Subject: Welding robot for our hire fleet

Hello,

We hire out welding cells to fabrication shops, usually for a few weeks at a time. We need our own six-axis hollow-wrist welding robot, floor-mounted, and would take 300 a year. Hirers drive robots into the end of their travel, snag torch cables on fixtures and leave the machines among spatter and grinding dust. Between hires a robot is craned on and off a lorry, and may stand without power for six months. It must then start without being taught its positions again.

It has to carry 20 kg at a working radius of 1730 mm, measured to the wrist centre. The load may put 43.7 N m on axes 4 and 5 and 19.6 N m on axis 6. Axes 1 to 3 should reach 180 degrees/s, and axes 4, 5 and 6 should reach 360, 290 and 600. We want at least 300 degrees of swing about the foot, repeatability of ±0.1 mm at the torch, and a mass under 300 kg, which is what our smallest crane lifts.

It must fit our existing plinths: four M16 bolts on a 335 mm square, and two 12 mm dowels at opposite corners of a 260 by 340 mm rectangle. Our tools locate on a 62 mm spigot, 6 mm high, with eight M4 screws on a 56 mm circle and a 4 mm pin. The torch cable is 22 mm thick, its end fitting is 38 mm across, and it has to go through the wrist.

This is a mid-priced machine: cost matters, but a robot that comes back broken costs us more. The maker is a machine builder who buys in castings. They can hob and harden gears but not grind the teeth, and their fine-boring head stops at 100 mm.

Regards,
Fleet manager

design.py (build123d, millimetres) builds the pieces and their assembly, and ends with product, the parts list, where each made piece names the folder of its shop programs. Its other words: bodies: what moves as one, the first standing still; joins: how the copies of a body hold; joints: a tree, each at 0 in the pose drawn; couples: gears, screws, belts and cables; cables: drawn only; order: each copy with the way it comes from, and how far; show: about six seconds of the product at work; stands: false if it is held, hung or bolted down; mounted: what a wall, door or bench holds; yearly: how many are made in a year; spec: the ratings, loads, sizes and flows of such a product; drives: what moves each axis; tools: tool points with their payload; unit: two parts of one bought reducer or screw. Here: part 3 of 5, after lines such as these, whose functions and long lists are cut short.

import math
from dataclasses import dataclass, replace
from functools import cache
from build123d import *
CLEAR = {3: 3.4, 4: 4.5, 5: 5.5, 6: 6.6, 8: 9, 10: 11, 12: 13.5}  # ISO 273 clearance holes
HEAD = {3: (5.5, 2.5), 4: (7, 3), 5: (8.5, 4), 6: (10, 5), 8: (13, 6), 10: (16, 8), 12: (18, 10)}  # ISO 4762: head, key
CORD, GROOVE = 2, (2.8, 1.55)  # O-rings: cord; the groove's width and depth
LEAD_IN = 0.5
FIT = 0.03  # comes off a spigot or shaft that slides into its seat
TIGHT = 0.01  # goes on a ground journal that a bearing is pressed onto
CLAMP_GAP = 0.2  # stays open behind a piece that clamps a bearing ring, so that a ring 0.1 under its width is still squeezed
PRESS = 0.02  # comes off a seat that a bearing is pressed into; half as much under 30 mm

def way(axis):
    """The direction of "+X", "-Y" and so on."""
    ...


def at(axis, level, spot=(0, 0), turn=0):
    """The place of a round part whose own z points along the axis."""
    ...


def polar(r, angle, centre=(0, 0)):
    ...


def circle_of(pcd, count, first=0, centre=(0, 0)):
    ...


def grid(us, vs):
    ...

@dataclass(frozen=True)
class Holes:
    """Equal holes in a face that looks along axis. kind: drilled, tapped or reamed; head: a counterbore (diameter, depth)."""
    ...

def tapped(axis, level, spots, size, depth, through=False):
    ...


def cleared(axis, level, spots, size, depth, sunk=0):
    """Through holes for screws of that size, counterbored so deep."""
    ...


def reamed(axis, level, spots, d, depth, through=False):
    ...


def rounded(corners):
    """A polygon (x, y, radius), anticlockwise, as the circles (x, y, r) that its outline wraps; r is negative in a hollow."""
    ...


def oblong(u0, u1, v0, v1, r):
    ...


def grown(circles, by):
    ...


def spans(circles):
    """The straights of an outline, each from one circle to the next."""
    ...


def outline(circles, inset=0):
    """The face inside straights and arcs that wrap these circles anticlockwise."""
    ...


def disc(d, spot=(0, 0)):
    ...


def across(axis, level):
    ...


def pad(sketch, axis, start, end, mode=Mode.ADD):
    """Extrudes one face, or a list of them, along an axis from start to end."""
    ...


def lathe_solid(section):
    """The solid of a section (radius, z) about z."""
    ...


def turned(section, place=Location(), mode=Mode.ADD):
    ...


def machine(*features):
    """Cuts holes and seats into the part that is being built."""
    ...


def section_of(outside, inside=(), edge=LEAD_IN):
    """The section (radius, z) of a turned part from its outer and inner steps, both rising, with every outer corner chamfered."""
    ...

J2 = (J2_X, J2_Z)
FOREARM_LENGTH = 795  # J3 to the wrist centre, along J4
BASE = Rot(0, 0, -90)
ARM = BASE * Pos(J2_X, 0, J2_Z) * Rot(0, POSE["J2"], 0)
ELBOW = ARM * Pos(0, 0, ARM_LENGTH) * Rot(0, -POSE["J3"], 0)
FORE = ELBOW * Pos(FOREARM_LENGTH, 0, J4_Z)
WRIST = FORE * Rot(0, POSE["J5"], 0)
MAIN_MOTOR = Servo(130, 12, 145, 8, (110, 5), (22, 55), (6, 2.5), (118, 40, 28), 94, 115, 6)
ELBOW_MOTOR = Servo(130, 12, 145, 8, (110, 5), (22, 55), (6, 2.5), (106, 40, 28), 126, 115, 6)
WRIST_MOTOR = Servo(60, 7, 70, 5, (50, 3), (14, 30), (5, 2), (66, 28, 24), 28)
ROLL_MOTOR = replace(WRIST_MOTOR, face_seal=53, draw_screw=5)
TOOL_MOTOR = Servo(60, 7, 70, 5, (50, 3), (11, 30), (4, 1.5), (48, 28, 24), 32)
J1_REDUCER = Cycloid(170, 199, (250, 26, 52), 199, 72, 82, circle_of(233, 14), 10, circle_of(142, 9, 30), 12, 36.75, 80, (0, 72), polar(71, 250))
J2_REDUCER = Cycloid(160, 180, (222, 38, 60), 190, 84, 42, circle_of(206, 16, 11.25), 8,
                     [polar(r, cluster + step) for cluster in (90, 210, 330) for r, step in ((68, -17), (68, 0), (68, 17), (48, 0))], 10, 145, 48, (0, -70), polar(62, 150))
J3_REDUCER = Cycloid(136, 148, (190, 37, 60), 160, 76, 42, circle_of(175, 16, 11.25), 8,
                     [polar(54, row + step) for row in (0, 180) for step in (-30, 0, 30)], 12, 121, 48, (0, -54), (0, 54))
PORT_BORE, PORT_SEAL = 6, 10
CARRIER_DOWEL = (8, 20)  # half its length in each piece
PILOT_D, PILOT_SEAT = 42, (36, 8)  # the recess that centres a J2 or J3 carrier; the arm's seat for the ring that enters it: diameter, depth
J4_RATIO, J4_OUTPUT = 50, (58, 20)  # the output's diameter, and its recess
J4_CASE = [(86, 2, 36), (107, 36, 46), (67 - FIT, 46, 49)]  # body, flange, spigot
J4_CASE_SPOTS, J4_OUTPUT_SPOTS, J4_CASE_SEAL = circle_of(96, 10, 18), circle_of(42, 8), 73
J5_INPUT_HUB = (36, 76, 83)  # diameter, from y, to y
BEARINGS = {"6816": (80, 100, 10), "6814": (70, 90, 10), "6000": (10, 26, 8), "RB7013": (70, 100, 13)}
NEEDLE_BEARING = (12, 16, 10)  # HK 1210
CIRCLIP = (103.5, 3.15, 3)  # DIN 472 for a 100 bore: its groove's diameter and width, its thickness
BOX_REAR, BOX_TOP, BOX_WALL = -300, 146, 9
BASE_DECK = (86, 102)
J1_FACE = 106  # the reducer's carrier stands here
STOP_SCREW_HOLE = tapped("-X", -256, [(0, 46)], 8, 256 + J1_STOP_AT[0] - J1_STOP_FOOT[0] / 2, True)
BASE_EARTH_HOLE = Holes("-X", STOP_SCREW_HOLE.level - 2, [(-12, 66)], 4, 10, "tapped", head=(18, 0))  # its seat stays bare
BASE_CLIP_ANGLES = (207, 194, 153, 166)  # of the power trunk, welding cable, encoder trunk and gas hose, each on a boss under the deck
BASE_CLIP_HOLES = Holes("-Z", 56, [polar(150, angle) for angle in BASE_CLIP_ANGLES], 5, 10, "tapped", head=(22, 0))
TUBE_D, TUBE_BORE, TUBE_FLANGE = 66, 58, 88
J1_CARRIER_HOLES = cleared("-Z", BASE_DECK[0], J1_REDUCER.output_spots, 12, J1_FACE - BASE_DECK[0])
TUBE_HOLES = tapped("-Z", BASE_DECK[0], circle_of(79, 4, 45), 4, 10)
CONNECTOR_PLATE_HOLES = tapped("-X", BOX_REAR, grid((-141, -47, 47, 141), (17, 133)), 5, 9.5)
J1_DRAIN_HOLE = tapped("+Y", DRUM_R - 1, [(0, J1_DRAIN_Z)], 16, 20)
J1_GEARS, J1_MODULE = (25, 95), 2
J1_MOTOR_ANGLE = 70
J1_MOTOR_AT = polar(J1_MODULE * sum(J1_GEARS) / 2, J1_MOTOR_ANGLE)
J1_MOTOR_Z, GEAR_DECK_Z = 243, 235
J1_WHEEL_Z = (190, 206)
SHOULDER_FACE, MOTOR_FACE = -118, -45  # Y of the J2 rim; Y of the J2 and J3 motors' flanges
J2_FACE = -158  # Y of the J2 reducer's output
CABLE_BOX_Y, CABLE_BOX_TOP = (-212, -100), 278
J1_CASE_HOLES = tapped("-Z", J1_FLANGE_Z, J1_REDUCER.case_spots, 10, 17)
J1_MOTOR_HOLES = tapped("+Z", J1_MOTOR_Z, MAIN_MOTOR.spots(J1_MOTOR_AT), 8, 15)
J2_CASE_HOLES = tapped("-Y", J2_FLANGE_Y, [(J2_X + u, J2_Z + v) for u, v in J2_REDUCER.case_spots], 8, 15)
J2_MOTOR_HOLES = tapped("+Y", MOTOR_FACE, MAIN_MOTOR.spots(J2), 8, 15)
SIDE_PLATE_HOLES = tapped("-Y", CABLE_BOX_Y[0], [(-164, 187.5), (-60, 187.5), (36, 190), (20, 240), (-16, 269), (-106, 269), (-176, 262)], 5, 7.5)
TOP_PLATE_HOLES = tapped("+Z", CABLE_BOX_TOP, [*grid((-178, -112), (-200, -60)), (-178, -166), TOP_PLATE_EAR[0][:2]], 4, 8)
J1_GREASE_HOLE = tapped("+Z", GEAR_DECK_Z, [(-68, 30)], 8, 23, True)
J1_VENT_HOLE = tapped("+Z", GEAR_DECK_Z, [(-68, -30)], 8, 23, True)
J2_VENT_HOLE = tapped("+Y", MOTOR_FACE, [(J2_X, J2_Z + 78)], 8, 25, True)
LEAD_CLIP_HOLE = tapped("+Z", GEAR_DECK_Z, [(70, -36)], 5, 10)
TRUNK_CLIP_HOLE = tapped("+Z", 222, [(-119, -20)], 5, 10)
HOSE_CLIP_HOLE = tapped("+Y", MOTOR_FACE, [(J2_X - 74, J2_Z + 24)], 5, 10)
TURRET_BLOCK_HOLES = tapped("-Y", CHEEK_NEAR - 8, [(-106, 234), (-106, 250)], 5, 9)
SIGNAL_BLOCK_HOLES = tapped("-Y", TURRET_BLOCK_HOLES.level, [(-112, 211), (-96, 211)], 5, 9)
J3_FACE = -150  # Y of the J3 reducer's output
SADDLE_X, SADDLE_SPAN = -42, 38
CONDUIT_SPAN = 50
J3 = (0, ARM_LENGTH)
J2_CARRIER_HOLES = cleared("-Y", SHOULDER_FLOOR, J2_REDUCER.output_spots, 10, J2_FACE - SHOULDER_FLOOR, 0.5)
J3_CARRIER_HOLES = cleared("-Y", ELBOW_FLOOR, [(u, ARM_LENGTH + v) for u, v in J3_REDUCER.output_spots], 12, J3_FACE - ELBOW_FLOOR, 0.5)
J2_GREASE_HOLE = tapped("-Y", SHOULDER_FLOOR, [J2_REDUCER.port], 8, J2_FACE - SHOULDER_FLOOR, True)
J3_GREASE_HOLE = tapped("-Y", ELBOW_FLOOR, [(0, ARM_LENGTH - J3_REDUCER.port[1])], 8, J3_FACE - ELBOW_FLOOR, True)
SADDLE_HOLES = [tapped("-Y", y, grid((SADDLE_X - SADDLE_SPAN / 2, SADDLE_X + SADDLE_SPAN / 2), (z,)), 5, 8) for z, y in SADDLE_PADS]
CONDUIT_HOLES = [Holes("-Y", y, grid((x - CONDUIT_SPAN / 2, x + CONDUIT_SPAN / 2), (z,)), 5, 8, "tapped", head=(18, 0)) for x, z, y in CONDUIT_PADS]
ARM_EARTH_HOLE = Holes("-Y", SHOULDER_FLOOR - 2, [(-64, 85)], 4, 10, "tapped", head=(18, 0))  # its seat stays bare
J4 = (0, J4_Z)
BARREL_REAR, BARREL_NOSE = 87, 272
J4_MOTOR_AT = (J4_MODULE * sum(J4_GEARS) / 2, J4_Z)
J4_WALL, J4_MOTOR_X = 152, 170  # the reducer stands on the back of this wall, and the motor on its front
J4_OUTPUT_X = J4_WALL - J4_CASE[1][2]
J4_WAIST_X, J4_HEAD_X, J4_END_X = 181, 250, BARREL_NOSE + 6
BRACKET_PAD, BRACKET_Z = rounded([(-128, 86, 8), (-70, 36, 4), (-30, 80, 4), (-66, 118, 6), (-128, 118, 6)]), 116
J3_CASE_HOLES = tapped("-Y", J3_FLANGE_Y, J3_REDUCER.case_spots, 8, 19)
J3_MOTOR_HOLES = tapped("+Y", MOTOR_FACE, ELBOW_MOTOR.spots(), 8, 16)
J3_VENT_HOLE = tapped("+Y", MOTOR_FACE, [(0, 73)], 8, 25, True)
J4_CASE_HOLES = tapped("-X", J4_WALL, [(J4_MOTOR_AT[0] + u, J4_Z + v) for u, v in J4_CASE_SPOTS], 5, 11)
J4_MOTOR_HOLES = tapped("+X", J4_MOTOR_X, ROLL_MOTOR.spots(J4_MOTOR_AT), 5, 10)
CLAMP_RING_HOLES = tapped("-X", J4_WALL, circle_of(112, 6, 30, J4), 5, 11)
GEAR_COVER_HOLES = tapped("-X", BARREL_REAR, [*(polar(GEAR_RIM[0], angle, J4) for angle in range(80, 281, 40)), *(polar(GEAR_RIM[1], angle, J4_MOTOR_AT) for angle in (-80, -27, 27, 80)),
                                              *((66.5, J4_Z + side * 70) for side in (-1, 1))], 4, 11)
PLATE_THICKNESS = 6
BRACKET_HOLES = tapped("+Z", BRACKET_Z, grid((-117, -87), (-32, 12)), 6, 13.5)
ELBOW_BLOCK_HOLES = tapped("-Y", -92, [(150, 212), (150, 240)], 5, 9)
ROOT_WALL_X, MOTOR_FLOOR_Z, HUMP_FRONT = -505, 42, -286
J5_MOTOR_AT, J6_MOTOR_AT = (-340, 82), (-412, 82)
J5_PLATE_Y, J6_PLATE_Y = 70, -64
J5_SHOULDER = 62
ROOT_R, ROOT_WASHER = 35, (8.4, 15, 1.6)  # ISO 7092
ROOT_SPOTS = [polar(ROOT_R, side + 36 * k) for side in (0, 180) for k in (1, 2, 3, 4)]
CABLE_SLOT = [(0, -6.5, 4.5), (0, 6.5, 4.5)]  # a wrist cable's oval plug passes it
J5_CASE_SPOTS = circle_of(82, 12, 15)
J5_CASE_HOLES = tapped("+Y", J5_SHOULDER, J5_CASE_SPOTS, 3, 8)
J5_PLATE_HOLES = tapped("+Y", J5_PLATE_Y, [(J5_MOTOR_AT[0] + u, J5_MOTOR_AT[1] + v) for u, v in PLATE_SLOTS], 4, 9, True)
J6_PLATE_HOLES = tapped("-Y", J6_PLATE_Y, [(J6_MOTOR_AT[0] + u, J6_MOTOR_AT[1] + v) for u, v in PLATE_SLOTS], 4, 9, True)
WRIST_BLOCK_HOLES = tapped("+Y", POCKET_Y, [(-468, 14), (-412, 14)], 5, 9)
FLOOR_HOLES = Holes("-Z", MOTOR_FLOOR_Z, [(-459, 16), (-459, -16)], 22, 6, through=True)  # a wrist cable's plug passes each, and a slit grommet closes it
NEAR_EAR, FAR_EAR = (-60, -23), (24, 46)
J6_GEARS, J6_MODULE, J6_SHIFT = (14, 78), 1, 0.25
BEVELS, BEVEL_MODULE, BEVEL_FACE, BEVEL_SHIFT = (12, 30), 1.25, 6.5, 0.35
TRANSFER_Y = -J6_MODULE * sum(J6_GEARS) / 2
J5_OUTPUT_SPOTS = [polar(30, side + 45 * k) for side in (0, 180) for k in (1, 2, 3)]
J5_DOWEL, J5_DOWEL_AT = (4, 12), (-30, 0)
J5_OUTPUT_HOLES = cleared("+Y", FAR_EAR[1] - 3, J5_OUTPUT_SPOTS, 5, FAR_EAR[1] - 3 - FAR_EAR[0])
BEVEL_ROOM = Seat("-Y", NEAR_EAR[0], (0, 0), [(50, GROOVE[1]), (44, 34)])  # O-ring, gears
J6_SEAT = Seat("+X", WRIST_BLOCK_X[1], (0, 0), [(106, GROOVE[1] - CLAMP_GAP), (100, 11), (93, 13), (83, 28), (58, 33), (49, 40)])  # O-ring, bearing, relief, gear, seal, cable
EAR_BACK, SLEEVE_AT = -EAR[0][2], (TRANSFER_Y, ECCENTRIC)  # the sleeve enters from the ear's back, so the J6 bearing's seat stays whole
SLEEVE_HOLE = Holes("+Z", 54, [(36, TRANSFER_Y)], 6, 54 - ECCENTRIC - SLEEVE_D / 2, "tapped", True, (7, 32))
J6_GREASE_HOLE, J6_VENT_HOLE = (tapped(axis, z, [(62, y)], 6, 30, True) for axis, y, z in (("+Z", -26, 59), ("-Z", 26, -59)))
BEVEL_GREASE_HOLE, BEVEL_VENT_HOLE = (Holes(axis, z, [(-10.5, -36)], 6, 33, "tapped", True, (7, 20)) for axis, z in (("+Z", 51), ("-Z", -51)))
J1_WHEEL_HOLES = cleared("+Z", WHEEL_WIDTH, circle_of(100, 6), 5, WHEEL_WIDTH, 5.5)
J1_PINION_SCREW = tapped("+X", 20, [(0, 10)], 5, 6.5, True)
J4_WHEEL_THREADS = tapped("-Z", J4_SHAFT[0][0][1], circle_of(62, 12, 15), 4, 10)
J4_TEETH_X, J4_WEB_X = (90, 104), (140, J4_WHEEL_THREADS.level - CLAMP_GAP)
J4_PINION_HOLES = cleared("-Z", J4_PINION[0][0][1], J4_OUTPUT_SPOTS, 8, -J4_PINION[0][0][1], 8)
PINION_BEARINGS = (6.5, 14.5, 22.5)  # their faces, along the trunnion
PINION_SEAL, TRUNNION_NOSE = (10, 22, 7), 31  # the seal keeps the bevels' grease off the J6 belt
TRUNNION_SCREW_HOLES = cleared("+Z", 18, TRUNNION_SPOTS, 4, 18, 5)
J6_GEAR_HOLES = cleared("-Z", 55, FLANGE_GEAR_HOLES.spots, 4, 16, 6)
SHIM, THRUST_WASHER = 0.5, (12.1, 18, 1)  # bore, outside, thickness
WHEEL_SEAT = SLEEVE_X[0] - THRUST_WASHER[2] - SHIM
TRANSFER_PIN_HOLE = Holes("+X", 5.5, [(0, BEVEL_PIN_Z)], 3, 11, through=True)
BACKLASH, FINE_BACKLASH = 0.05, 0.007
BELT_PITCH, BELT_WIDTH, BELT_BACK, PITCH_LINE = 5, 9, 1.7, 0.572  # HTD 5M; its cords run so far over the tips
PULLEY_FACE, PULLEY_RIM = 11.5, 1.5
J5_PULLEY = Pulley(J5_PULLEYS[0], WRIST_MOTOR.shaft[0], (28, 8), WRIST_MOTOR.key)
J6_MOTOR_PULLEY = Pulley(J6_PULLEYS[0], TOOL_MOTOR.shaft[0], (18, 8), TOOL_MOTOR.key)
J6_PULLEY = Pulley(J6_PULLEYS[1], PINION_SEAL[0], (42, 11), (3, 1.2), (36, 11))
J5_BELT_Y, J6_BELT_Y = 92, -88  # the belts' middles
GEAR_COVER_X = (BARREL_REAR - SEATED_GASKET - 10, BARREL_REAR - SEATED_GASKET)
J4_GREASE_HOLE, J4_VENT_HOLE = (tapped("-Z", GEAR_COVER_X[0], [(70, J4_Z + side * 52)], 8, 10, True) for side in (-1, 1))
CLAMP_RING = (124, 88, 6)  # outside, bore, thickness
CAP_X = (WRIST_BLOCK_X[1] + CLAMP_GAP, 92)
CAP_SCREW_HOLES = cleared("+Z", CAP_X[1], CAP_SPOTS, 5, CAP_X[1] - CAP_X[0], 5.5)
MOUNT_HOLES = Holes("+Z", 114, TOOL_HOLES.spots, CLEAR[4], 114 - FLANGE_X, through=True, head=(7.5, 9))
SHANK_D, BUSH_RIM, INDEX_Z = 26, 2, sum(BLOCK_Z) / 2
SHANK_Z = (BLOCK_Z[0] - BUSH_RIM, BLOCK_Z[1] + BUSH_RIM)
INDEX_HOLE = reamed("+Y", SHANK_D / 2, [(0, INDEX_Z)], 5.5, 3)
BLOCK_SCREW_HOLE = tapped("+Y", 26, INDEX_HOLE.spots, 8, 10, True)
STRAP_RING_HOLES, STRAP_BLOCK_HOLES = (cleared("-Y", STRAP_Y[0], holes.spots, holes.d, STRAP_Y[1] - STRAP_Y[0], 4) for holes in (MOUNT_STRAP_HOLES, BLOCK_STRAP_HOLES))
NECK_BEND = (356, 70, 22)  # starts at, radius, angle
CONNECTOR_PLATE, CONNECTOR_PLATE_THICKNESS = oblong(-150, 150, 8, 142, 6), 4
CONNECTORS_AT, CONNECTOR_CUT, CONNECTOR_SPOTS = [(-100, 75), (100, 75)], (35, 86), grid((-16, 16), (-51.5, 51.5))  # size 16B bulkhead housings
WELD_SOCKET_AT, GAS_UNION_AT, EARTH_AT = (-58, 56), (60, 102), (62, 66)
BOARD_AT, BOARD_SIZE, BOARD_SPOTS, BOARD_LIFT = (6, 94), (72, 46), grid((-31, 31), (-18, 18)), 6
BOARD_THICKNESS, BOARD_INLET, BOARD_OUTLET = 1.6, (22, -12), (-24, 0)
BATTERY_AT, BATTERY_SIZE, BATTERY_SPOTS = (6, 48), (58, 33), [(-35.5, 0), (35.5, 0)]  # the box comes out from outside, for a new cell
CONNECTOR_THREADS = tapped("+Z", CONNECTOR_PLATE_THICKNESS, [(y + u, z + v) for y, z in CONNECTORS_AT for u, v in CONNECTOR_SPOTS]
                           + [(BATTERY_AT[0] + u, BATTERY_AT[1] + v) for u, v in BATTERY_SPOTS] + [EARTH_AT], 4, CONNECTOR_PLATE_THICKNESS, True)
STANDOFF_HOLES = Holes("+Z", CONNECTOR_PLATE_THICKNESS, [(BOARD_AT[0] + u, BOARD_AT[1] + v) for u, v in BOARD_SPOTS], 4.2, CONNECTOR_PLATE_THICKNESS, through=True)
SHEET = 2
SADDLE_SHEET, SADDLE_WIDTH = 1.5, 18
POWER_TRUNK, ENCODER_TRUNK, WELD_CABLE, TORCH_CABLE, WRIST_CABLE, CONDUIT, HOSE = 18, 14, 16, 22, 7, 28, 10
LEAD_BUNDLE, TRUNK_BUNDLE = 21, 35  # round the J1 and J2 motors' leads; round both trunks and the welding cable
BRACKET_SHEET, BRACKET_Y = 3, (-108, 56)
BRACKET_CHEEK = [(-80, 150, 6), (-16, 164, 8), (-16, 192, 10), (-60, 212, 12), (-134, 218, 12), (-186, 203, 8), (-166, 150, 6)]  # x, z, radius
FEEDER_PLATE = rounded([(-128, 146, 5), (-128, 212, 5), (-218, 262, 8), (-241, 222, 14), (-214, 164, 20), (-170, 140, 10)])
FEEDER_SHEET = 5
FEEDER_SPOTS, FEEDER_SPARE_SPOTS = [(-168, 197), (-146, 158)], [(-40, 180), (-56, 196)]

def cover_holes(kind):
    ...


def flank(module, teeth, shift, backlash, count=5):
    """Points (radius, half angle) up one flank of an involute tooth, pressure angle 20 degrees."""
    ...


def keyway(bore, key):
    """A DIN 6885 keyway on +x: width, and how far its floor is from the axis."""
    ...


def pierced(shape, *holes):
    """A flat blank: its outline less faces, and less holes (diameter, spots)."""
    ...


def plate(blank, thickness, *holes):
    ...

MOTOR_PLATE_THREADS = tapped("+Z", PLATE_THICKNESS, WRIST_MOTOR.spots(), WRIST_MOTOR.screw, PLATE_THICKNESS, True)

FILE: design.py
def allowance(thickness, radius):
    """The flat length of a square bend."""
    return math.pi / 2 * (radius + (0.38 if radius <= thickness else 0.43) * thickness)


def folded(blank, thickness, radius, bends):
    """A blank folded square at bends (x of the bend's middle, 1 up or -1 down). What lies about x = 0 stays flat."""
    half, box = allowance(thickness, radius) / 2, blank.bounding_box()
    strip = lambda a, b: blank & outline(oblong(min(a, b), max(a, b), box.min.Y - 1, box.max.Y + 1, 0))
    sides = [sorted((bend for bend in bends if bend[0] * side > 0), key=lambda bend: abs(bend[0])) for side in (-1, 1)]
    with BuildPart() as sheet:
        pad(strip(sides[0][0][0] + half, sides[1][0][0] - half), "Z", 0, thickness)
        for side, row in zip((-1, 1), sides):
            place = Location()
            for (x, up), end in zip(row, [x - side * half for x, _ in row[1:]] + [side * 1000]):
                start, zone = x - side * half, strip(x - half, x + half).bounding_box()
                hinge = (start, 0, thickness + radius if up > 0 else -radius)
                edge = across("X", start) * outline(oblong(zone.min.Y, zone.max.Y, 0, thickness, 0))
                add(place * Solid.revolve(edge, 90, Axis(hinge, (0, -side * up, 0))))
                place = place * Pos(*hinge) * Rot(0, -90 * side * up, 0) * Pos(*hinge).inverse() * Pos(-2 * side * half, 0, 0)
                add([place * Solid.extrude(face, (0, 0, thickness)) for face in strip(x + side * half, end).faces()])
    return sheet.part


def saddle_blank(cable, span):
    """A hat-shaped clamp over a cable, crown at z = 0: its blank, bend radius and bends."""
    radius, t = 2, SADDLE_SHEET
    bend = allowance(t, radius)
    first = cable / 2 - radius + bend / 2
    second = first + bend + cable - t - 2 * radius
    hole = second + bend / 2 + span / 2 - (cable / 2 + t + radius)
    blank = pierced(oblong(-hole - 7, hole + 7, -SADDLE_WIDTH / 2, SADDLE_WIDTH / 2, 3), (CLEAR[5], [(-hole, 0), (hole, 0)]))
    return blank, radius, [(-first, -1), (first, -1), (-second, 1), (second, 1)]


def make_cable_saddle():
    blank, radius, bends = saddle_blank(WELD_CABLE, SADDLE_SPAN)
    return folded(blank, SADDLE_SHEET, radius, bends)


def make_conduit_saddle():
    blank, radius, bends = saddle_blank(CONDUIT, CONDUIT_SPAN)
    return folded(blank, SADDLE_SHEET, radius, bends)


def bracket_blank():
    """The feeder bracket in the flat: x is the elbow's Y, and y its -X."""
    radius, t = 3, BRACKET_SHEET
    bend = allowance(t, radius)
    near, far = BRACKET_Y[0] + t + radius, BRACKET_Y[1] - t - radius
    up = lambda z: bend + z - (BRACKET_Z + t + radius)
    corners = [(near - up(z), -x, r) for x, z, r in BRACKET_CHEEK[::-1]] + [(far + up(z), -x, r) for x, z, r in BRACKET_CHEEK]
    holes = [(edge + side * up(z), -x) for edge, side in ((near, -1), (far, 1)) for x, z in FEEDER_SPOTS + FEEDER_SPARE_SPOTS]
    blank = pierced(rounded(corners), (CLEAR[6], [(y, -x) for x, y in BRACKET_HOLES.spots]), (CLEAR[5], holes))
    return blank, radius, [(near - bend / 2, 1), (far + bend / 2, 1)]


def make_feeder_bracket():
    blank, radius, bends = bracket_blank()
    return folded(blank, BRACKET_SHEET, radius, bends)


FEEDER_THREADS = tapped("+Z", FEEDER_SHEET, FEEDER_SPOTS, 5, FEEDER_SHEET, True)


def feeder_blank():
    return pierced(FEEDER_PLATE)


def make_feeder_plate():
    return plate(feeder_blank(), FEEDER_SHEET, FEEDER_THREADS)


def make_battery_board():
    w, h = BOARD_SIZE
    return plate(pierced(oblong(-w / 2, w / 2, -h / 2, h / 2, 0), (3.2, BOARD_SPOTS)), BOARD_THICKNESS)


# ================================================================ bought parts
def round_part(outside, inside=(), edge=LEAD_IN):
    with BuildPart() as part:
        turned(section_of(outside, inside, edge))
    return part.part


def hexagon(flats):
    return Face(Wire.make_polygon(circle_of(flats / math.cos(math.pi / 6), 6)))


@cache
def make_cap_screw(size, length):
    """ISO 4762"""
    head, key = HEAD[size]
    with BuildPart() as screw:
        turned([(0, -length), (0.38 * size, -length), (size / 2, 0.12 * size - length), (size / 2, 0), (head / 2, 0), (head / 2, 0.9 * size), (head / 2 - 0.1 * size, size), (0, size)])
        pad(hexagon(key), "Z", 0.45 * size, size, Mode.SUBTRACT)
    return screw.part


@cache
def make_set_screw(size, length):
    """ISO 4026"""
    with BuildPart() as screw:
        turned([(0, -length), (0.36 * size, -length), (size / 2, 0.14 * size - length), (size / 2, 0), (0, 0)])
        pad(hexagon(size / 2), "Z", -0.4 * length, 0, Mode.SUBTRACT)
    return screw.part


@cache
def make_bearing_ring(name, outer):
    bore, outside, width = BEARINGS[name]
    race = bore + (outside - bore) * 0.32
    return round_part([(outside, 0, width)], [(race + 0.1, 0, width)], 0.3) if outer else round_part([(race, 0, width)], [(bore, 0, width)], 0.3)


def make_needle_bearing():
    """Its rollers run on the hardened shaft."""
    bore, outside, width = NEEDLE_BEARING
    return round_part([(outside, 0, width)], [(bore + 0.01, 0, width)], 0.3)


def make_washer(bore, outside, thickness):
    return round_part([(outside, 0, thickness)], [(bore, 0, thickness)], 0)


def make_dowel(d, length):
    """ISO 2338"""
    return round_part([(d, 0, length)], edge=d / 10)


def make_circlip():
    """DIN 472, as it lies in its groove."""
    groove, _, thickness = CIRCLIP
    eyes = [polar(groove / 2 - 6, angle) for angle in (-14, 14)]
    ring = disc(groove) - disc(groove - 12.6, (2.1, 0)) + [disc(10, eye) for eye in eyes]
    with BuildPart() as circlip:
        pad(ring - [outline(oblong(0, groove, -6, 6, 0)), *(disc(3.5, eye) for eye in eyes)], "Z", 0, thickness)
    return circlip.part


def make_end_cap(nominal, width):
    """It closes a bore; its rubber coat is oversize."""
    return round_part([(nominal + 0.2, 0, width)], edge=0.4)


def make_lip_seal(shaft, nominal, width):
    r, outside, back = shaft / 2, nominal + 0.2, min(1.2, width / 4)  # its rubber case is oversize
    with BuildPart() as seal:
        turned([(r, 0.25 * width), (r + 0.8, 0.15 * width), (r + 1.8, width - back), (outside / 2 - back, width - back), (outside / 2 - back, 0), (outside / 2, 0), (outside / 2, width), (r + 0.7, width)])
    return seal.part


def make_o_ring(bore):
    with BuildPart() as ring:
        Torus(bore / 2 + CORD / 2, CORD / 2)
    return ring.part


def face_groove(bore, z, spot=(0, 0)):
    """The groove of an O-ring, from z upward."""
    turned(section_of([(bore + CORD + GROOVE[0], z, z + GROOVE[1])], [(bore + CORD - GROOVE[0], z, z + GROOVE[1])], 0), Pos(*spot), Mode.SUBTRACT)


def motor_section(motor):
    """A channel at each corner lets a key reach the flange's screws; a large motor has a flute beside each channel, which leaves a rib."""
    half, channel = motor.side / 2, HEAD[motor.screw][0] / 2 + 1.5
    relief = [outline([(u, v, channel), (1.3 * u, 1.3 * v, 2 * channel)]) for u, v in motor.spots()]
    flutes = [Rot(0, 0, angle) * disc(18, (half + 5, v)) for angle in range(0, 360, 90) for v in (-30, 30)]
    return outline(oblong(-half, half, -half, half, 4)) - (relief + flutes * (motor.side > 100))


def power_socket(motor):
    turned(section_of([(38, 0, 4), (28, 4, 20)]), at("+X", motor.side / 2, (0, -motor.outlet)))


@cache
def make_motor(motor):
    """Flange and stator, with the power socket or the outlet of a flying lead."""
    half, length, big = motor.side / 2, motor.lengths[0], motor.side > 100
    with BuildPart() as stator:
        pad(outline(oblong(-half, half, -half, half, motor.side / 8 if big else 4)), "Z", -motor.flange, 0)
        pad(motor_section(motor), "Z", -length, -motor.flange)
        turned(section_of([(motor.spigot[0] - FIT, 0, motor.spigot[1])]))
        if motor.face_seal:
            face_groove(motor.face_seal, -GROOVE[1])
        if not big:
            pad(outline(oblong(-5, 5, -motor.outlet - 8, -motor.outlet + 8, 2)), "X", half, half + 2.5)
        if big and motor.outlet < length:
            power_socket(motor)
        turned(section_of([(half + 1, 6 - length, -motor.flange - 6)], edge=0), mode=Mode.SUBTRACT)
        pad(disc(motor.shaft[0] + 0.2), "Z", -length, 10, Mode.SUBTRACT)
        machine(cleared("+Z", 0, motor.spots(), motor.screw, motor.flange))
    return stator.part


def keyed_shaft(d, key, start, end):
    """Adds the parallel key to a shaft that ends at z = end."""
    pad(outline([(0, start + key[0] / 2, key[0] / 2 - 0.01), (0, end - 2 - key[0] / 2, key[0] / 2 - 0.01)]), "X", 0, d / 2 + key[1])


INPUT_GEAR_SEAT = 70  # its draw screw bears here


@cache
def make_rotor(motor):
    d, length = motor.shaft
    stator, brake, _ = motor.lengths
    with BuildPart() as rotor:
        turned(section_of([(d, -stator - brake - 6, 7 - stator), (motor.side / 2, 7 - stator, -motor.flange - 7), (d - 0.02, -motor.flange - 7, length)]))
        keyed_shaft(d, motor.key, length / 4, length)
        if motor.draw_screw:
            machine(motor.shaft_thread)
    return rotor.part


@cache
def make_brake(motor):
    stator, brake, _ = motor.lengths
    with BuildPart() as housing:
        pad(motor_section(motor) - disc(motor.shaft[0] + 0.2), "Z", -stator - brake, -stator)
        turned(section_of([(0.7 * motor.side, -stator - brake + 6, -stator - 0.7 * brake + 8)], edge=0), mode=Mode.SUBTRACT)  # the disc's room
        if motor.outlet > stator:
            power_socket(motor)
    return housing.part


@cache
def make_encoder(motor):
    top, d = -sum(motor.lengths[:2]), round(0.74 * motor.side)
    with BuildPart() as cap:
        turned(section_of([(d, top - motor.lengths[2], top)], edge=d / 25))
        pad(disc(0.5 * motor.side), "Z", top - 12, top, Mode.SUBTRACT)
        if motor.side > 100:
            turned(section_of([(18, -2, 16)]), at("+X", d / 2, (0, top - 14)))
            ears = circle_of(d + 2, 4, 45)  # each with a screw's head
            pad([disc(11, spot) for spot in ears], "Z", top - 18, top)
            pad([disc(7, spot) - Pos(*spot) * hexagon(3) for spot in ears], "Z", top - 22, top - 18)
    return cap.part


def make_reducer_case(unit):
    flange, z0, z1 = unit.flange
    seal = z1 + 4
    with BuildPart() as case:
        turned(section_of([(unit.neck, 6, z0), (flange, z0, z1), (unit.spigot - FIT, z1, seal), (unit.spigot - 2 * GROOVE[1], seal, seal + GROOVE[0]), (unit.spigot - FIT, seal + GROOVE[0], unit.length)],
                          [(unit.carrier + 0.2, 6, 24), (unit.carrier - 12, 24, unit.length - 20), (unit.carrier + 0.2, unit.length - 20, unit.length)]))
        machine(cleared("+Z", z1, unit.case_spots, unit.case_screw, z1 - z0 - 1))
    return case.part


def output_threads(unit):
    return tapped("-Z", 0, unit.output_spots, unit.output_screw, 22)


def make_reducer_carrier(unit):
    inside = [(70, 0, 28), (unit.bore, 28, unit.length)] if unit is J1_REDUCER else [(PILOT_D, 0, 6), (24, 6, unit.length - 38), (unit.bore, unit.length - 38, unit.length)]
    with BuildPart() as carrier:
        turned(section_of([(unit.carrier - FIT, 0, 23.8), (unit.carrier - 12.4, 23.8, unit.length - 19.8), (unit.carrier - FIT, unit.length - 19.8, unit.length)], inside))
        face_groove(unit.face_seal, 0)
        face_groove(PORT_SEAL, 0, unit.port)
        machine(output_threads(unit), Holes("-Z", 0, [unit.port], PORT_BORE, 22), reamed("-Z", 0, [unit.dowel], CARRIER_DOWEL[0], CARRIER_DOWEL[1] / 2))
    return carrier.part


CENTRE_GEAR_THREADS = tapped("+Z", 0, J1_WHEEL_HOLES.spots, 5, 8, True)


def make_centre_gear():
    """The J1 reducer's hollow input; the wheel stands on z = 0."""
    low = J1_FACE + 30 - J1_WHEEL_Z[0]
    with BuildPart() as gear:
        turned(section_of([(80, low, -8), (114, -8, 0), (80 + TIGHT, 0, 31.5)], [(70, low, 31.5)]))
        machine(CENTRE_GEAR_THREADS)
    return gear.part


def make_input_gear(face):
    """A solid reducer's input, on its motor's shaft."""
    (d, length), end = MAIN_MOTOR.shaft, MOTOR_FACE - face - 8
    with BuildPart() as gear:
        turned(section_of([(40, 12, length + 8), (22, length + 8, end)], [(d, 12, length), (CLEAR[6], length, INPUT_GEAR_SEAT), (11, INPUT_GEAR_SEAT, end)]))
        width, floor = keyway(d, MAIN_MOTOR.key)
        pad(outline(oblong(0, floor, -width / 2, width / 2, 0)), "Z", 0, length, Mode.SUBTRACT)
    return gear.part


J4_OUTPUT_THREADS = tapped("-Z", 0, J4_OUTPUT_SPOTS, 8, 12)
J4_SHAFT_END = J4_MOTOR_X - ROLL_MOTOR.shaft[1] - J4_OUTPUT_X  # the motor's shaft reaches so near to the output face
J5_OUTPUT_THREADS = tapped("-Z", J5_OUTPUT_HOLES.level, J5_OUTPUT_SPOTS, 5, 10)


def make_j4_flexspline():
    """The cup on its output flange; a key reaches the wave generator's screw through it."""
    (d, recess), end = J4_OUTPUT, J4_CASE[1][2]
    with BuildPart() as cup:
        turned(section_of([(d, 0, 20), (62.5, 20, end)], [(recess, 0, 5), (15, 5, 22), (61, 22, end)], 0.3))
        machine(J4_OUTPUT_THREADS)
    return cup.part


def make_j4_circular_spline():
    """The case, with the outer ring of the unit's crossed roller bearing."""
    _, (_, front, back), (_, _, end) = J4_CASE
    with BuildPart() as case:
        turned(section_of(J4_CASE, [(J4_OUTPUT[0] + 0.2, J4_CASE[0][1], 19.8), (62.7, 19.8, end)]))
        face_groove(J4_CASE_SEAL, back - GROOVE[1])
        machine(cleared("+Z", back, J4_CASE_SPOTS, 5, back - front - 1))
    return case.part

def make_j4_wave_generator():
    d, start, end = ROLL_MOTOR.shaft[0], J4_SHAFT_END - 3, J4_CASE[2][2]
    with BuildPart() as cam:
        turned(section_of([(26, start, 37), (60.8, 37, 46), (26, 46, end)], [(CLEAR[5], start, J4_SHAFT_END), (d, J4_SHAFT_END, end)]))
        width, floor = keyway(d, ROLL_MOTOR.key)
        pad(outline(oblong(0, floor, -width / 2, width / 2, 0)), "Z", J4_SHAFT_END, end, Mode.SUBTRACT)
    return cam.part


def make_j5_flexspline():
    _, face, end = J5_INPUT_HUB
    with BuildPart() as ring:
        turned(section_of([(90 - FIT, J5_SHOULDER, face), J5_INPUT_HUB], [(56.2, J5_SHOULDER, 70.2), (14.2, 70.2, end)]))
        machine(cleared("+Z", face, J5_CASE_SPOTS, 3, face - J5_SHOULDER))
    return ring.part


def make_j5_circular_spline():
    face = J5_OUTPUT_HOLES.level
    with BuildPart() as ring:
        turned(section_of([(70 - FIT, face, J5_SHOULDER - 0.2), (56, J5_SHOULDER - 0.2, 70)]))
        pad(disc(46.4), "Z", 54, 70, Mode.SUBTRACT)
        machine(J5_OUTPUT_THREADS, reamed("-Z", face, [J5_DOWEL_AT], J5_DOWEL[0], J5_DOWEL[1] / 2))
    return ring.part


def make_j5_wave_generator():
    d = J5_PULLEY.bore
    with BuildPart() as shaft:
        turned(section_of([(46, 54.2, 70), (d - 0.02, 70, 105)]))
        keyed_shaft(d, J5_PULLEY.key, 85, 105)
    return shaft.part


def bevel_teeth(teeth, mate, shift, phase):
    """A straight bevel gear with its apex at the origin and its back toward +z, out to the back of its teeth."""
    cone, reach = math.atan2(teeth, mate), BEVEL_MODULE * math.hypot(teeth, mate) / 2
    virtual, toe = teeth / math.cos(cone), 1 - BEVEL_FACE / reach
    back = lambda h: (BEVEL_MODULE * teeth / 2 + h * math.cos(cone), reach * math.cos(cone) - h * math.sin(cone))
    side = [(back(r - BEVEL_MODULE * virtual / 2), a / math.cos(cone)) for r, a in flank(BEVEL_MODULE, virtual, shift, FINE_BACKLASH, 6)]
    tooth = [(r / z, -a) for (r, z), a in side] + [(r / z, a) for (r, z), a in side[::-1]]
    (root_r, root_z), (tip_r, tip_z) = side[0][0], back((0.98 + shift) * BEVEL_MODULE)
    rings = [Wire.make_polygon([(*polar(slope * z, a + phase + 360 * k / teeth), z) for k in range(teeth) for slope, a in tooth]) for z in (toe * tip_z - 0.5, root_z + 0.5)]
    blank = lathe_solid([(0, toe * root_z), (toe * root_r * 0.98, toe * root_z), (toe * tip_r, toe * tip_z), (tip_r, tip_z), (root_r * 0.98, root_z + 0.1), (0, root_z + 0.1)])
    return Solid.make_loft(rings, ruled=True) & blank, root_z


PINION_KEY = (46.5, 58.5)  # from and to, along the pinion


def make_pinion_key():
    (width, height), (start, end) = J6_PULLEY.key, PINION_KEY
    with BuildPart() as key:
        pad(outline([(0, start + width / 2, width / 2), (0, end - width / 2, width / 2)]), "X", J6_PULLEY.bore / 2 + height - width, J6_PULLEY.bore / 2 + height)
    return key.part


def make_bevel_pinion():
    teeth, back = bevel_teeth(*BEVELS, BEVEL_SHIFT, 180 / BEVELS[0])
    seat, end = TRANSFER_Y - NEAR_EAR[0] + PINION_BEARINGS[0] - SHIM, PINION_KEY[1] + 1.5
    with BuildPart() as pinion:
        add(teeth)
        turned(section_of([(12.4, back, seat), (J6_PULLEY.bore + TIGHT / 2, seat, end)], edge=0.3))
        add(make_pinion_key(), mode=Mode.SUBTRACT)
    return pinion.part


def make_bevel_wheel():
    teeth, back = bevel_teeth(*BEVELS[::-1], -BEVEL_SHIFT, -180 / J6_GEARS[0])
    with BuildPart() as wheel:
        add(teeth)
        turned(section_of([(34, back, back + 1.5), (18, back + 1.5, WHEEL_SEAT)], edge=0.3))
        pad(disc(10), "Z", 0, WHEEL_SEAT, Mode.SUBTRACT)
        machine(Holes("+X", 9, TRANSFER_PIN_HOLE.spots, TRANSFER_PIN_HOLE.d, 18, through=True))
    return wheel.part


def make_belt(first, second, apart):
    """A 5M belt round two pulleys, the first on the origin and the second at apart. Only the teeth of its free spans are drawn"""
    wheels = [(0, 0, first.tip / 2 + 0.01), (*apart, second.tip / 2 + 0.01)]
    with BuildPart() as belt:
        pad(outline(wheels, -BELT_BACK) - outline(wheels), "Z", -BELT_WIDTH / 2, BELT_WIDTH / 2)
        teeth = []
        for a, b in spans(wheels):
            on = (b - a).normalized()
            inward = Vector(-on.Y, on.X)
            for k in range(4, int((b - a).length / BELT_PITCH) - 3):
                teeth.append(Face(Wire.make_polygon([a + on * (k * BELT_PITCH + u) + inward * v for u, v in ((-1.6, -0.3), (1.6, -0.3), (0.8, 2), (-0.8, 2))])))
        pad(teeth, "Z", -BELT_WIDTH / 2, BELT_WIDTH / 2)
    return belt.part


@cache
def make_connector():
    """A size 16B bulkhead housing with its insert and latch, on z = 0."""
    w, h = CONNECTOR_CUT
    with BuildPart() as housing:
        pad(outline(oblong(-21.5, 21.5, -56.5, 56.5, 4)), "Z", 0, 5)
        pad(outline(oblong(-21, 21, -46.5, 46.5, 4)) - outline(oblong(-18, 18, -43.5, 43.5, 2)), "Z", 5, 29)
        pad(outline(oblong(1 - w / 2, w / 2 - 1, 2 - h / 2, h / 2 - 2, 3)), "Z", -16, 22)
        pad([outline(oblong(side * 22.5 - 1.5, side * 22.5 + 1.5, -30, 30, 1)) for side in (-1, 1)], "Z", 12, 36)
        pad([disc(3.5, spot) for spot in grid((-8, 0, 8), range(-32, 33, 16))], "Z", 14, 22, Mode.SUBTRACT)
        machine(cleared("+Z", 5, CONNECTOR_SPOTS, 4, 5))
    return housing.part


def make_bulkhead(thread, flats, out, behind, bore):
    """A socket, gland or union that a nut holds in a plate; the plate's outer face is at z = 0."""
    with BuildPart() as body:
        pad(hexagon(flats), "Z", 0, 6)
        turned(section_of([(thread, -behind, 3), (flats - 2, 3, out - 4), (flats - 7, out - 4, out)]))
        pad(disc(bore), "Z", -behind, out, Mode.SUBTRACT)
    return body.part


def make_lock_nut(thread, flats):
    with BuildPart() as nut:
        pad(hexagon(flats) - disc(thread), "Z", -5, 0)
    return nut.part


def make_earth_nut():
    """ISO 4032 M4"""
    with BuildPart() as nut:
        pad(hexagon(7) - disc(4), "Z", 0, 3.2)
    return nut.part


def make_earth_lug():
    with BuildPart() as lug:
        pad(outline([(0, 0, 4), (0, -8, 2.5)]) - disc(4.3), "Z", 0, EARTH_LUG)
        pad(disc(5.5, (0, 2.9)), "Y", -15, -7)
    return lug.part


def make_battery():
    """A panel-mounted cell box; the plate's outer face is at z = 0."""
    w, h = BATTERY_SIZE
    with BuildPart() as box:
        pad(outline(oblong(-w / 2 - 12, w / 2 + 12, -h / 2 - 4, h / 2 + 4, 3)), "Z", 0, 3)
        pad(outline(oblong(-w / 2, w / 2, -h / 2, h / 2, 3)), "Z", -20, 0)
        machine(cleared("+Z", 3, BATTERY_SPOTS, 4, 3))
    return box.part


def make_plug_block(holes, foot, post, body):
    """A mated harness plug on its bracket, drawn where it stands; each part is (x from, x to, z from, z to, y to)."""
    with BuildPart() as block:
        start = holes.level
        for (*sides, end), begin in ((foot, start), (post, start), (body, post[-1])):
            pad(outline(oblong(*sides, 3)), "Y", begin, end)
        machine(cleared(holes.axis, foot[-1], holes.spots, 5, abs(start - foot[-1])))
    return block.part


def make_cable_bush():
    """It is slit, and goes round its cable after the plug has passed the slot."""
    with BuildPart() as bush:
        pad(outline(grown(CABLE_SLOT, 0.15)) - [disc(WRIST_CABLE), outline(oblong(-6, 0, -0.2, 0.2, 0))], "Z", J4_HEAD_X, FOREARM_LENGTH + ROOT_WALL_X)
    return bush.part


def make_slit_grommet():
    """Its lips grip the wall, and its slit closes in the hole."""
    d, wall = FLOOR_HOLES.d, FLOOR_HOLES.depth
    return round_part([(d + 5, -wall - 2, -wall), (d, -wall, 0), (d + 5, 0, 2)], [(WRIST_CABLE, -wall - 2, 2)])


CLIP_FOOT, CLIP_LIFT = 1.5, 5


def clip_loop(d):
    return -d / 2 - 9, d / 2 + CLIP_LIFT


def make_clip(d):
    """A rubber-lined P-clip. Its screw stands on the origin, and its loop lies toward -x, along y."""
    centre = clip_loop(d)
    with BuildPart() as band:
        pad(disc(d + 4, centre) + outline(rounded([(centre[0], centre[1], 0), (-8, 0, 0), (6, 0, 0), (6, CLIP_FOOT, 0), (-6, CLIP_FOOT, 0), (-7, centre[1], 0)])) - disc(d, centre), "Y", -6, 6)
        machine(cleared("+Z", CLIP_FOOT, [(0, 0)], 5, CLIP_FOOT))
    return band.part


def make_eye_bolt():
    """DIN 580 M8"""
    with BuildPart() as eye:
        turned([(0, -12), (4, -12), (4, 0), (10, 0), (9, 6), (0, 6)])
        add(Pos(0, 0, 20) * Rot(90, 0, 0) * Solid.make_torus(14, 4))
    return eye.part


def make_stop_pin(stop):
    with BuildPart() as pin:
        turned(section_of([(stop.thread, -stop.screwed, 0), (stop.d, 0, stop.height)], edge=1))
        pad(hexagon(stop.thread / 2), "Z", stop.height - 8, stop.height, Mode.SUBTRACT)
    return pin.part


def make_thread_plug(size):
    return round_part([(size, -10, 0), (size + 5, 0, 1.5)])


def make_index_screw():
    """ISO 4028 M8 x 16"""
    with BuildPart() as screw:
        turned(section_of([(INDEX_HOLE.d - FIT, -16, -12), (BLOCK_SCREW_HOLE.d, -12, 0)]))
        pad(hexagon(4), "Z", -5, 0, Mode.SUBTRACT)
    return screw.part


def make_cable_nut():
    with BuildPart() as nut:
        turned(section_of([(32, 152, SHANK_Z[0])], [(10, 152, 161), (20, 161, SHANK_Z[0])], 1))
        machine(*(Holes(axis, 16 * way(axis).Y, [(0, 163)], 5, 4) for axis in ("+Y", "-Y")))  # for a hook spanner
    return nut.part


def make_rear_connector():
    """The torch cable's rear end on its stand, drawn where it sits on the bracket."""
    floor = BRACKET_Z + BRACKET_SHEET
    with BuildPart() as connector:
        pad(outline(oblong(-96, -74, -41, 21, 4)), "Z", floor, floor + 5)
        pad(outline(rounded([(-96, floor + 4, 0), (-74, floor + 4, 0), (-40, 170, 6), (-40, 210, 6), (-88, 210, 6)])), "Y", -24, 4)
        machine(cleared("+Z", floor + 5, BRACKET_HOLES.spots[2:], 6, 5))
    return connector.part


def make_torch_neck(start, end, d):
    """So much of the torch beyond its bend; from the neck clamp, if start is None."""
    z, radius, angle = NECK_BEND
    beyond = Pos(0, -radius, z) * Rot(angle, 0, 0) * Pos(0, radius, 0)
    with BuildPart() as neck:
        turned(section_of([(d, start or 0, end)], [(d - 6, start or 0, end)], 0), beyond)
        if start is None:
            pad(disc(d) - disc(d - 6), "Z", 332, z)
            revolve(across("Z", z) * (disc(d) - disc(d - 6)).face(), Axis((0, -radius, z), (1, 0, 0)), angle)
    return neck.part


def make_shock_sensor():
    """Its shank is 0.5 shorter than block and bushes, so that the nut clamps them."""
    back, front = SHANK_Z
    with BuildPart() as sensor:
        turned(section_of([(20, 162, back + 0.5), (SHANK_D - FIT, back + 0.5, front), (40, front, 218), (46, 218, 260)], [(6, 162, 260)], 1))
        pad(outline(oblong(-12, 12, 15, 28, 2)), "Z", 224, 256)  # its switch
        machine(INDEX_HOLE, Holes("+Y", 28, [(0, 240)], 4, 1.5))
    return sensor.part


def make_torch_boot():
    with BuildPart() as boot:
        turned([(3, 260), (21, 260), (22, 266), (20.5, 270), (21, 276), (18, 281), (18.5, 286), (14, 294), (14, 302), (3, 302)])
    return boot.part


def make_neck_clamp():
    with BuildPart() as clamp:
        pad(outline([(0, 0, 16), (-6, -21, 3), (6, -21, 3)]) - disc(6), "Z", 302, 332)
        add([at("-X", -5, (-18, z)) * Solid.make_cylinder(3.5, 7) for z in (310, 324)])
    return clamp.part


# ================================================================ where things stand
FLIP = Rot(180, 0, 0)
TOOL = WRIST * at("+X", 0)  # z along J6
J4_LINE = ELBOW * at("+X", 0, J4)
J5_LINE = FORE * at("+Y", 0)
J1_UNIT = BASE * at("+Z", J1_FACE)
J2_UNIT = BASE * at("+Y", J2_FACE, J2)
J3_UNIT = ELBOW * at("+Y", J3_FACE)
J2_CARRIER = ARM * at("+Y", J2_FACE, turn=180)
J3_CARRIER = ARM * at("+Y", J3_FACE, J3)
J1_MOTOR = BASE * at("-Z", J1_MOTOR_Z, J1_MOTOR_AT, 180)
J1_ROTOR = BASE * at("-Z", J1_MOTOR_Z, J1_MOTOR_AT, 180 - J1_MOTOR_ANGLE)
J1_GEAR = BASE * at("+Z", J1_WHEEL_Z[0], turn=J1_MOTOR_ANGLE + 180 / J1_GEARS[1])
J2_MOTOR = BASE * at("-Y", MOTOR_FACE, J2, 180)
J3_MOTOR = ELBOW * at("-Y", MOTOR_FACE)
J4_MOTOR = ELBOW * at("-X", J4_MOTOR_X, J4_MOTOR_AT, 90)
J4_UNIT = ELBOW * at("+X", J4_OUTPUT_X, J4_MOTOR_AT)
J4_CASE_FRAME = ELBOW * at("+X", 0)  # z along J4, and x, y as the elbow's Y, Z
J5_MOTOR = FORE * at("+Y", J5_PLATE_Y, J5_MOTOR_AT, 180)
J6_MOTOR = FORE * at("-Y", J6_PLATE_Y, J6_MOTOR_AT, 180)
J5_PLATE, J6_PLATE = (motor * FLIP * Pos(0, 0, -PLATE_THICKNESS) for motor in (J5_MOTOR, J6_MOTOR))
J1_PINION_AT = J1_ROTOR * Pos(0, 0, 15)
TRUNNION_AT = WRIST * at("-Y", NEAR_EAR[0])
TRANSFER = WRIST * at("+X", 0, (TRANSFER_Y, 0), 180 + 180 / J6_GEARS[0])
BEVEL_APEX = WRIST * at("-Y", TRANSFER_Y)
SLEEVE_PLACE = WRIST * at("+X", 0, SLEEVE_AT)
ROOT_SEATS = [FORE * at("+X", ROOT_WALL_X, spot) for spot in ROOT_SPOTS]
PANEL = BASE * at("+X", BOX_REAR - CONNECTOR_PLATE_THICKNESS)  # z into the base
SIDE = BASE * at("-Y", CABLE_BOX_Y[0])
FEEDER_AT = ELBOW * at("-Y", BRACKET_Y[0] + BRACKET_SHEET + FEEDER_SHEET)


def on_belt(shaft, middle, hub_out):
    """A pulley's place on a shaft, with its teeth about z = middle."""
    return shaft * Pos(0, 0, middle) * (Location() if hub_out else FLIP) * Pos(0, 0, -PULLEY_FACE / 2)


J5_MOTOR_PULLEY_AT = on_belt(J5_MOTOR, J5_BELT_Y - J5_PLATE_Y, False)
J5_PULLEY_AT = on_belt(J5_LINE, J5_BELT_Y, True)
J6_MOTOR_PULLEY_AT = on_belt(J6_MOTOR, J6_PLATE_Y - J6_BELT_Y, False)
J6_PULLEY_AT = TRUNNION_AT * Pos(0, 0, TRUNNION_NOSE + 1 - J6_PULLEY.recess[1] + PULLEY_RIM)


def seats(frame, holes, above=0):
    return [frame * seat for seat in holes.seats(above)]


def on_panel(spot, outside=True):
    return PANEL * Pos(*spot) * (FLIP if outside else Pos(0, 0, CONNECTOR_PLATE_THICKNESS))


# A serrated washer bites the bare seat under each earth lug: on the connector plate, the base and the lower arm.
EARTH_WASHER, EARTH_LUG = (4.3, 8, 0.8), 1
EARTH_SEATS = [on_panel(EARTH_AT, False), seats(BASE, BASE_EARTH_HOLE)[0] * Rot(0, 0, 270), seats(ARM, ARM_EARTH_HOLE)[0]]
# Clips: the diameter that each grips, its place in the frame of base or turret, and its body
CLIPS = {
    **{f"{name} clip": (d, place * Rot(0, 0, (90 if angle > 180 else 270) - angle), "base")
       for (name, d), angle, place in zip((("Power", POWER_TRUNK), ("Weld", WELD_CABLE), ("Encoder", ENCODER_TRUNK), ("Gas", HOSE)), BASE_CLIP_ANGLES, BASE_CLIP_HOLES.seats())},
    **{f"{name} clip": (d, holes.seats()[0], "turret") for name, d, holes in (("Trunk", TRUNK_BUNDLE, TRUNK_CLIP_HOLE), ("Lead", LEAD_BUNDLE, LEAD_CLIP_HOLE), ("Hose", HOSE, HOSE_CLIP_HOLE))},
}


def saddles(holes, cable):
    return [ARM * at("-Y", row.level - cable, [sum(v) / 2 for v in zip(*row.spots)]) for row in holes]


# Socket cap screws, class 12.9, all but the earth screws set with thread locker: size, length, the body that they are on, and where their heads bear.
SCREWS = {
    "J1 wheel screw": (5, 16, "J1 gear", seats(J1_GEAR, J1_WHEEL_HOLES)),
    "J1 case screw": (10, 40, "turret", seats(BASE, J1_CASE_HOLES, J1_REDUCER.flange[2] - J1_REDUCER.flange[1])),
    "J1 carrier screw": (12, 35, "base", seats(BASE, J1_CARRIER_HOLES)),
    "Tube screw": (4, 12, "base", seats(BASE, TUBE_HOLES, 6)),
    "J1 motor screw": (8, 25, "turret", seats(BASE, J1_MOTOR_HOLES, MAIN_MOTOR.flange)),
    "J2 case screw": (8, 35, "turret", seats(BASE, J2_CASE_HOLES, J2_REDUCER.flange[2] - J2_REDUCER.flange[1])),
    "J2 motor screw": (8, 25, "turret", seats(BASE, J2_MOTOR_HOLES, MAIN_MOTOR.flange)),
    "J2 gear screw": (6, 30, "J2 rotor", [J2_MOTOR * Pos(0, 0, INPUT_GEAR_SEAT)]),
    "J2 carrier screw": (10, 45, "lower arm", seats(ARM, J2_CARRIER_HOLES)),
    "J3 case screw": (8, 40, "elbow", seats(ELBOW, J3_CASE_HOLES, J3_REDUCER.flange[2] - J3_REDUCER.flange[1])),
    "J3 motor screw": (8, 25, "elbow", seats(ELBOW, J3_MOTOR_HOLES, ELBOW_MOTOR.flange)),
    "J3 gear screw": (6, 30, "J3 rotor", [J3_MOTOR * Pos(0, 0, INPUT_GEAR_SEAT)]),
    "J3 carrier screw": (12, 40, "lower arm", seats(ARM, J3_CARRIER_HOLES)),
    "Clamp ring screw": (5, 16, "elbow", seats(ELBOW, CLAMP_RING_HOLES, CLAMP_GAP + CLAMP_RING[2])),
    "J4 motor screw": (5, 16, "elbow", seats(ELBOW, J4_MOTOR_HOLES, ROLL_MOTOR.flange)),
    "J4 case screw": (5, 20, "elbow", seats(ELBOW, J4_CASE_HOLES, J4_CASE[1][2] - J4_CASE[1][1])),
    "J4 generator screw": (5, 16, "J4 rotor", seats(J4_MOTOR, ROLL_MOTOR.shaft_thread, 3)),
    "J4 pinion screw": (8, 20, "J4 pinion", seats(J4_UNIT, J4_PINION_HOLES)),
    "J4 wheel screw": (4, 16, "forearm", seats(J4_LINE, J4_WHEEL_THREADS, J4_WHEEL_THREADS.level - J4_WEB_X[0])),
    "Gear cover screw": (4, 20, "elbow", seats(ELBOW, GEAR_COVER_HOLES, BARREL_REAR - GEAR_COVER_X[0])),
    "Root screw": (8, 25, "forearm", [seat * Pos(0, 0, ROOT_WASHER[2]) for seat in ROOT_SEATS]),
    "J6 gear screw": (4, 16, "flange", seats(TOOL, J6_GEAR_HOLES)),
    "Cap screw": (5, 12, "wrist", seats(TOOL, CAP_SCREW_HOLES)),
    "J5 case screw": (3, 20, "forearm", seats(FORE, J5_CASE_HOLES, 14)),
    "J5 output screw": (5, 25, "wrist", [WRIST * at("-Y", FAR_EAR[0], spot) for spot in J5_OUTPUT_SPOTS]),
    "Trunnion screw": (4, 20, "wrist", seats(TRUNNION_AT, TRUNNION_SCREW_HOLES)),
    "J5 motor screw": (5, 12, "forearm", seats(J5_PLATE, MOTOR_PLATE_THREADS, WRIST_MOTOR.flange)),
    "J6 motor screw": (5, 12, "forearm", seats(J6_PLATE, MOTOR_PLATE_THREADS, TOOL_MOTOR.flange)),
    "J5 plate screw": (4, 12, "forearm", seats(FORE, J5_PLATE_HOLES, PLATE_THICKNESS)),
    "J6 plate screw": (4, 12, "forearm", seats(FORE, J6_PLATE_HOLES, PLATE_THICKNESS)),
    "Right cover screw": (4, 12, "forearm", seats(FORE, cover_holes(-1))),
    "Left cover screw": (4, 12, "forearm", seats(FORE, cover_holes(1))),
    "Elbow cover screw": (4, 12, "elbow", seats(ELBOW, cover_holes("elbow"))),
    "Elbow plug screw": (5, 10, "elbow", seats(ELBOW, ELBOW_BLOCK_HOLES, 3)),
    "Turret plug screw": (5, 10, "turret", seats(BASE, TURRET_BLOCK_HOLES, 3)),
    "Signal plug screw": (5, 10, "turret", seats(BASE, SIGNAL_BLOCK_HOLES, 3)),
    "Wrist plug screw": (5, 10, "forearm", seats(FORE, WRIST_BLOCK_HOLES, 3)),
    "Base clip screw": (5, 10, "base", seats(BASE, BASE_CLIP_HOLES, CLIP_FOOT)),
    "Clip screw": (5, 10, "turret", [seats(BASE, holes, CLIP_FOOT)[0] for holes in (LEAD_CLIP_HOLE, HOSE_CLIP_HOLE, TRUNK_CLIP_HOLE)]),
    "Side plate screw": (5, 8, "turret", seats(BASE, SIDE_PLATE_HOLES, SHEET)),
    "Top plate screw": (4, 8, "turret", seats(BASE, TOP_PLATE_HOLES, SHEET)),
    "Saddle screw": (5, 8, "lower arm", [seat for holes in SADDLE_HOLES + CONDUIT_HOLES for seat in seats(ARM, holes, SADDLE_SHEET)]),
    "Bracket screw": (6, 12, "elbow", seats(ELBOW, BRACKET_HOLES, BRACKET_SHEET)[:2]),
    "Stand screw": (6, 20, "elbow", seats(ELBOW, BRACKET_HOLES, BRACKET_SHEET + 5)[2:]),
    "Feeder plate screw": (5, 8, "elbow", seats(FEEDER_AT, FEEDER_THREADS, BRACKET_SHEET)),
    "Mount screw": (4, 12, "flange", seats(TOOL, MOUNT_HOLES)),
    "Strap screw": (6, 16, "flange", seats(TOOL, STRAP_RING_HOLES)),
    "Block screw": (5, 12, "flange", seats(TOOL, STRAP_BLOCK_HOLES)),
    "Connector screw": (4, 10, "base", [on_panel(spot) * Pos(0, 0, 5) for spot in CONNECTOR_THREADS.spots[:8]]),
    "Battery screw": (4, 8, "base", [on_panel(spot) * Pos(0, 0, 3) for spot in CONNECTOR_THREADS.spots[8:10]]),
    "Earth screw": (4, 10, "base", [on_panel(EARTH_AT)]),
    "Base earth screw": (4, 10, "base", seats(BASE, BASE_EARTH_HOLE, EARTH_WASHER[2] + EARTH_LUG)),
    "Arm earth screw": (4, 10, "lower arm", seats(ARM, ARM_EARTH_HOLE, EARTH_WASHER[2] + EARTH_LUG)),
    "Board screw": (3, 6, "base", [on_panel(spot, False) * Pos(0, 0, BOARD_LIFT + BOARD_THICKNESS) for spot in STANDOFF_HOLES.spots]),
    "Connector plate screw": (5, 12, "base", seats(BASE, CONNECTOR_PLATE_HOLES, CONNECTOR_PLATE_THICKNESS)),
}


def on_shaft(place, pulley_size, length):
    """A pulley's set screw, with its tip on the shaft."""
    holes = pulley_size.holes
    return holes.d, length, seats(place, holes, length - holes.depth)

# Set screws, with thread locker, and grease plugs, with thread sealant: size, length, where their tops lie, body.
SET_SCREWS = {
    "J1 pinion screw": (5, 6, seats(J1_PINION_AT, J1_PINION_SCREW, -0.5), "J1 rotor"),
    "J5 motor pulley screw": (*on_shaft(J5_MOTOR_PULLEY_AT, J5_PULLEY, 6), "J5 rotor"),
    "J5 pulley screw": (*on_shaft(J5_PULLEY_AT, J5_PULLEY, 6), "J5 generator"),
    "J6 motor pulley screw": (*on_shaft(J6_MOTOR_PULLEY_AT, J6_MOTOR_PULLEY, 4), "J6 rotor"),
    "J6 pulley screw": (*on_shaft(J6_PULLEY_AT, J6_PULLEY, 12), "J6 pinion"),
    "Sleeve screw": (6, 10, seats(WRIST, SLEEVE_HOLE, SLEEVE_HOLE.head[1] + 10 - SLEEVE_HOLE.depth - PRESS / 2), "wrist"),
    "J1 grease plug": (8, 10, seats(BASE, J1_GREASE_HOLE), "turret"),
    "J2 grease plug": (8, 10, seats(ARM, J2_GREASE_HOLE), "lower arm"),
    "J3 grease plug": (8, 10, seats(ARM, J3_GREASE_HOLE), "lower arm"),
    "J1 vent plug": (8, 10, seats(BASE, J1_VENT_HOLE), "turret"),
    "J2 vent plug": (8, 10, seats(BASE, J2_VENT_HOLE), "turret"),
    "J3 vent plug": (8, 10, seats(ELBOW, J3_VENT_HOLE), "elbow"),
    "J4 grease plug": (8, 10, seats(J4_CASE_FRAME, J4_GREASE_HOLE), "elbow"),
    "J4 vent plug": (8, 10, seats(J4_CASE_FRAME, J4_VENT_HOLE), "elbow"),
    "J1 drain plug": (16, 16, seats(BASE, J1_DRAIN_HOLE), "base"),
    "J1 stop screw": (8, 20, seats(BASE, STOP_SCREW_HOLE, 20 - STOP_SCREW_HOLE.depth - 0.05), "base"),
    **{f"{name} plug": (6, 8, seats(WRIST, holes), "wrist")
       for name, holes in (("J6 grease", J6_GREASE_HOLE), ("J6 vent", J6_VENT_HOLE), ("Bevel grease", BEVEL_GREASE_HOLE), ("Bevel vent", BEVEL_VENT_HOLE))},
}

# O-rings: bore, place, body
O_RINGS = {
    **{f"{name} case O-ring": (unit.spigot - 2 * GROOVE[1], place * Pos(0, 0, unit.flange[2] + 4 + GROOVE[0] / 2), body)
       for name, unit, place, body in (("J1", J1_REDUCER, J1_UNIT, "turret"), ("J2", J2_REDUCER, J2_UNIT, "turret"), ("J3", J3_REDUCER, J3_UNIT, "elbow"))},
    **{f"{name} carrier O-ring": (unit.face_seal, place * Pos(0, 0, GROOVE[1] - CORD / 2), body)
       for name, unit, place, body in (("J1", J1_REDUCER, J1_UNIT, "base"), ("J2", J2_REDUCER, J2_UNIT, "lower arm"), ("J3", J3_REDUCER, J3_UNIT, "lower arm"))},
    **{f"{name} port O-ring": (PORT_SEAL, place * Pos(*unit.port, GROOVE[1] - CORD / 2), body)
       for name, unit, place, body in (("J1", J1_REDUCER, J1_UNIT, "base"), ("J2", J2_REDUCER, J2_CARRIER, "lower arm"), ("J3", J3_REDUCER, J3_CARRIER, "lower arm"))},
    "Cap O-ring": (J6_SEAT.steps[0][0] - 2 * CORD, TOOL * Pos(0, 0, CAP_X[0] - GROOVE[1] / 2), "wrist"),
    "Trunnion O-ring": (BEVEL_ROOM.steps[0][0] - 2 * CORD, TRUNNION_AT * Pos(0, 0, -GROOVE[1] / 2), "wrist"),
    "Tube O-ring": (TUBE_D, BASE * Pos(0, 0, BASE_DECK[0] + GROOVE[0] / 2), "base"),
    "J4 case O-ring": (J4_CASE_SEAL, J4_UNIT * Pos(0, 0, J4_CASE[1][2] + CORD / 2 - GROOVE[1]), "elbow"),
    **{f"{name} motor O-ring": (motor.face_seal, place * Pos(0, 0, CORD / 2 - GROOVE[1]), body)
       for name, motor, place, body in (("J1", MAIN_MOTOR, J1_MOTOR, "turret"), ("J2", MAIN_MOTOR, J2_MOTOR, "turret"), ("J3", ELBOW_MOTOR, J3_MOTOR, "elbow"), ("J4", ROLL_MOTOR, J4_MOTOR, "elbow"))},
}
